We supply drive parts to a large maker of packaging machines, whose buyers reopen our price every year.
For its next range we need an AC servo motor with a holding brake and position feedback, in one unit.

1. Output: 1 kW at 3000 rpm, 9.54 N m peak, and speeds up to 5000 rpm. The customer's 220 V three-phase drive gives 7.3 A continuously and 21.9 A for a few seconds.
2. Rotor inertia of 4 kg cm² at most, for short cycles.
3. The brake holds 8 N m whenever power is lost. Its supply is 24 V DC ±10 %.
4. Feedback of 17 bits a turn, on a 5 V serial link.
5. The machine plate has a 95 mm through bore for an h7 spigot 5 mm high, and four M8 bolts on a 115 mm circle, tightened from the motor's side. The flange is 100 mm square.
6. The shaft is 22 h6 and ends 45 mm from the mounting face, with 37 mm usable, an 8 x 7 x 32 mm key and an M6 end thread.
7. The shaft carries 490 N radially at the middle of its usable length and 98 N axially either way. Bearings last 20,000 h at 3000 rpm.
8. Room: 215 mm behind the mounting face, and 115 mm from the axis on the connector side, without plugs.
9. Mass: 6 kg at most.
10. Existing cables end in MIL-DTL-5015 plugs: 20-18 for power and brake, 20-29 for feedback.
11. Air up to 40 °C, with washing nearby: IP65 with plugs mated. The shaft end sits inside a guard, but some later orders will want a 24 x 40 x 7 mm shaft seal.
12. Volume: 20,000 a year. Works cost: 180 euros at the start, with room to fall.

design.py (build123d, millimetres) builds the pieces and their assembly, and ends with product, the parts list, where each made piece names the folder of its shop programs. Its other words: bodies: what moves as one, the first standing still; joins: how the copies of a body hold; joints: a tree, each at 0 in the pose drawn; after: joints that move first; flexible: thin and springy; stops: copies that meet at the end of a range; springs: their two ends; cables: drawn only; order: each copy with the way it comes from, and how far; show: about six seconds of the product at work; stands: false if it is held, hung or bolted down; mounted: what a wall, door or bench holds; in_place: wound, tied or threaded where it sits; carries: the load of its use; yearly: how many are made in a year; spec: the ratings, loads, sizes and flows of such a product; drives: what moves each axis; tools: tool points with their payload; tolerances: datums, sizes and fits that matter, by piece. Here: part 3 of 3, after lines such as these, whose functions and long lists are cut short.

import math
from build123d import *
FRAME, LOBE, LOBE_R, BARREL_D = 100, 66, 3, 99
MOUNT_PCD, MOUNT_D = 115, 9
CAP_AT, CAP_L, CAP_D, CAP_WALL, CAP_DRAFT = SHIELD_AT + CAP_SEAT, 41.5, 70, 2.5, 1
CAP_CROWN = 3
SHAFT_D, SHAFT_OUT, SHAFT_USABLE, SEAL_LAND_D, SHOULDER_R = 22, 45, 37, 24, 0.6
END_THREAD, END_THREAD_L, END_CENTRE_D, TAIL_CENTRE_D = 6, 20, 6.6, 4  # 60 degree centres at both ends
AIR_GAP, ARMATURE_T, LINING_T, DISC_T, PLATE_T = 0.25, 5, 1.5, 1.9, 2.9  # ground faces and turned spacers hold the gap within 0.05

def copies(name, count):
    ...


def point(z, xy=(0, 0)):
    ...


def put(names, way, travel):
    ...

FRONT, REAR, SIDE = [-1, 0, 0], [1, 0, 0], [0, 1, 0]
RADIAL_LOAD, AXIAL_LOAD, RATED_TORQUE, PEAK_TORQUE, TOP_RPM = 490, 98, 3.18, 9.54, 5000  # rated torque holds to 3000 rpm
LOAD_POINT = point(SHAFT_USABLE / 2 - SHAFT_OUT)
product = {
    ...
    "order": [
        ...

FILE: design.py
        # The hub slides on the tail up to a gauge that lies on the posts, and is locked on the flat: that sets the read gap.
        put("Code hub-1", REAR, 15), put("Hub screw-1", SIDE, 30),
        # With the brake released the shaft turns under a camera, and the disc is pushed on its wet UV glue until the track runs within 0.005, the index over the flat.
        put("Code disc-1", REAR, 10),
        {"group": "encoder board", "steps": [{"put": ["Encoder board-1"]}, put(["Encoder header-1", "Emitter header-1"], REAR, 5)]},
        put("@encoder board", REAR, 10), put(copies("Board screw", 3), REAR, 15), put(["Emitter plug-1", "Encoder plug-1"], REAR, 10),
        {"group": "cap", "steps": [
            {"put": ["Encoder cap-1"]}, put("Socket gasket-2", SIDE, 10), put("Feedback socket-1", SIDE, 15),
            put(copies("Bond washer", 12)[8:], SIDE, 25), put(copies("Socket screw", 8)[4:], SIDE, 30)]},
        put("@cap", REAR, 40), put(copies("Cap screw", 3), REAR, 50),
        # On test, direct current from U to V and W pulls the rotor to zero, and the encoder stores what offset the keys, the flat and the dowels have left.
        put("Shaft key-1", SIDE, 10),
    ],
    "show": [
        {"move": {"brake": AIR_GAP}, "seconds": 0.4},
        {"move": {"shaft": 180}, "seconds": 1},
        {"move": {"shaft": 90}, "seconds": 0.6},
        {"move": {"shaft": 1080}, "seconds": 2.2},
        {"move": {"shaft": 0}, "seconds": 1.6},
        {"move": {"brake": 0}, "seconds": 0.4},
    ],
    "stands": False,
    "mounted": ["Front flange-1"],
    "spec": {
        "grams": 4700, "size": [SHAFT_OUT + CAP_AT + CAP_L + CAP_CROWN, None, FRAME], "mates": [["Front flange-1", f"PCD {MOUNT_PCD}"], ["Shaft-1", f"M{END_THREAD}"]],
        "volts": 220, "watts": 1000,  # at the shaft; the brake has 24 V and the encoder 5 V of their own
        "ip": 65,  # with sealed plugs, and not at the shaft: this version leaves the lip seal's seat empty
        "loads": [{"on": "Shaft-1", "newtons": RADIAL_LOAD, "way": [0, 0, -1], "at": LOAD_POINT}, {"on": "Shaft-1", "newtons": AXIAL_LOAD, "way": REAR, "at": point(-SHAFT_OUT)},
                  {"joint": "shaft", "newton_metres": PEAK_TORQUE}],
    },
}
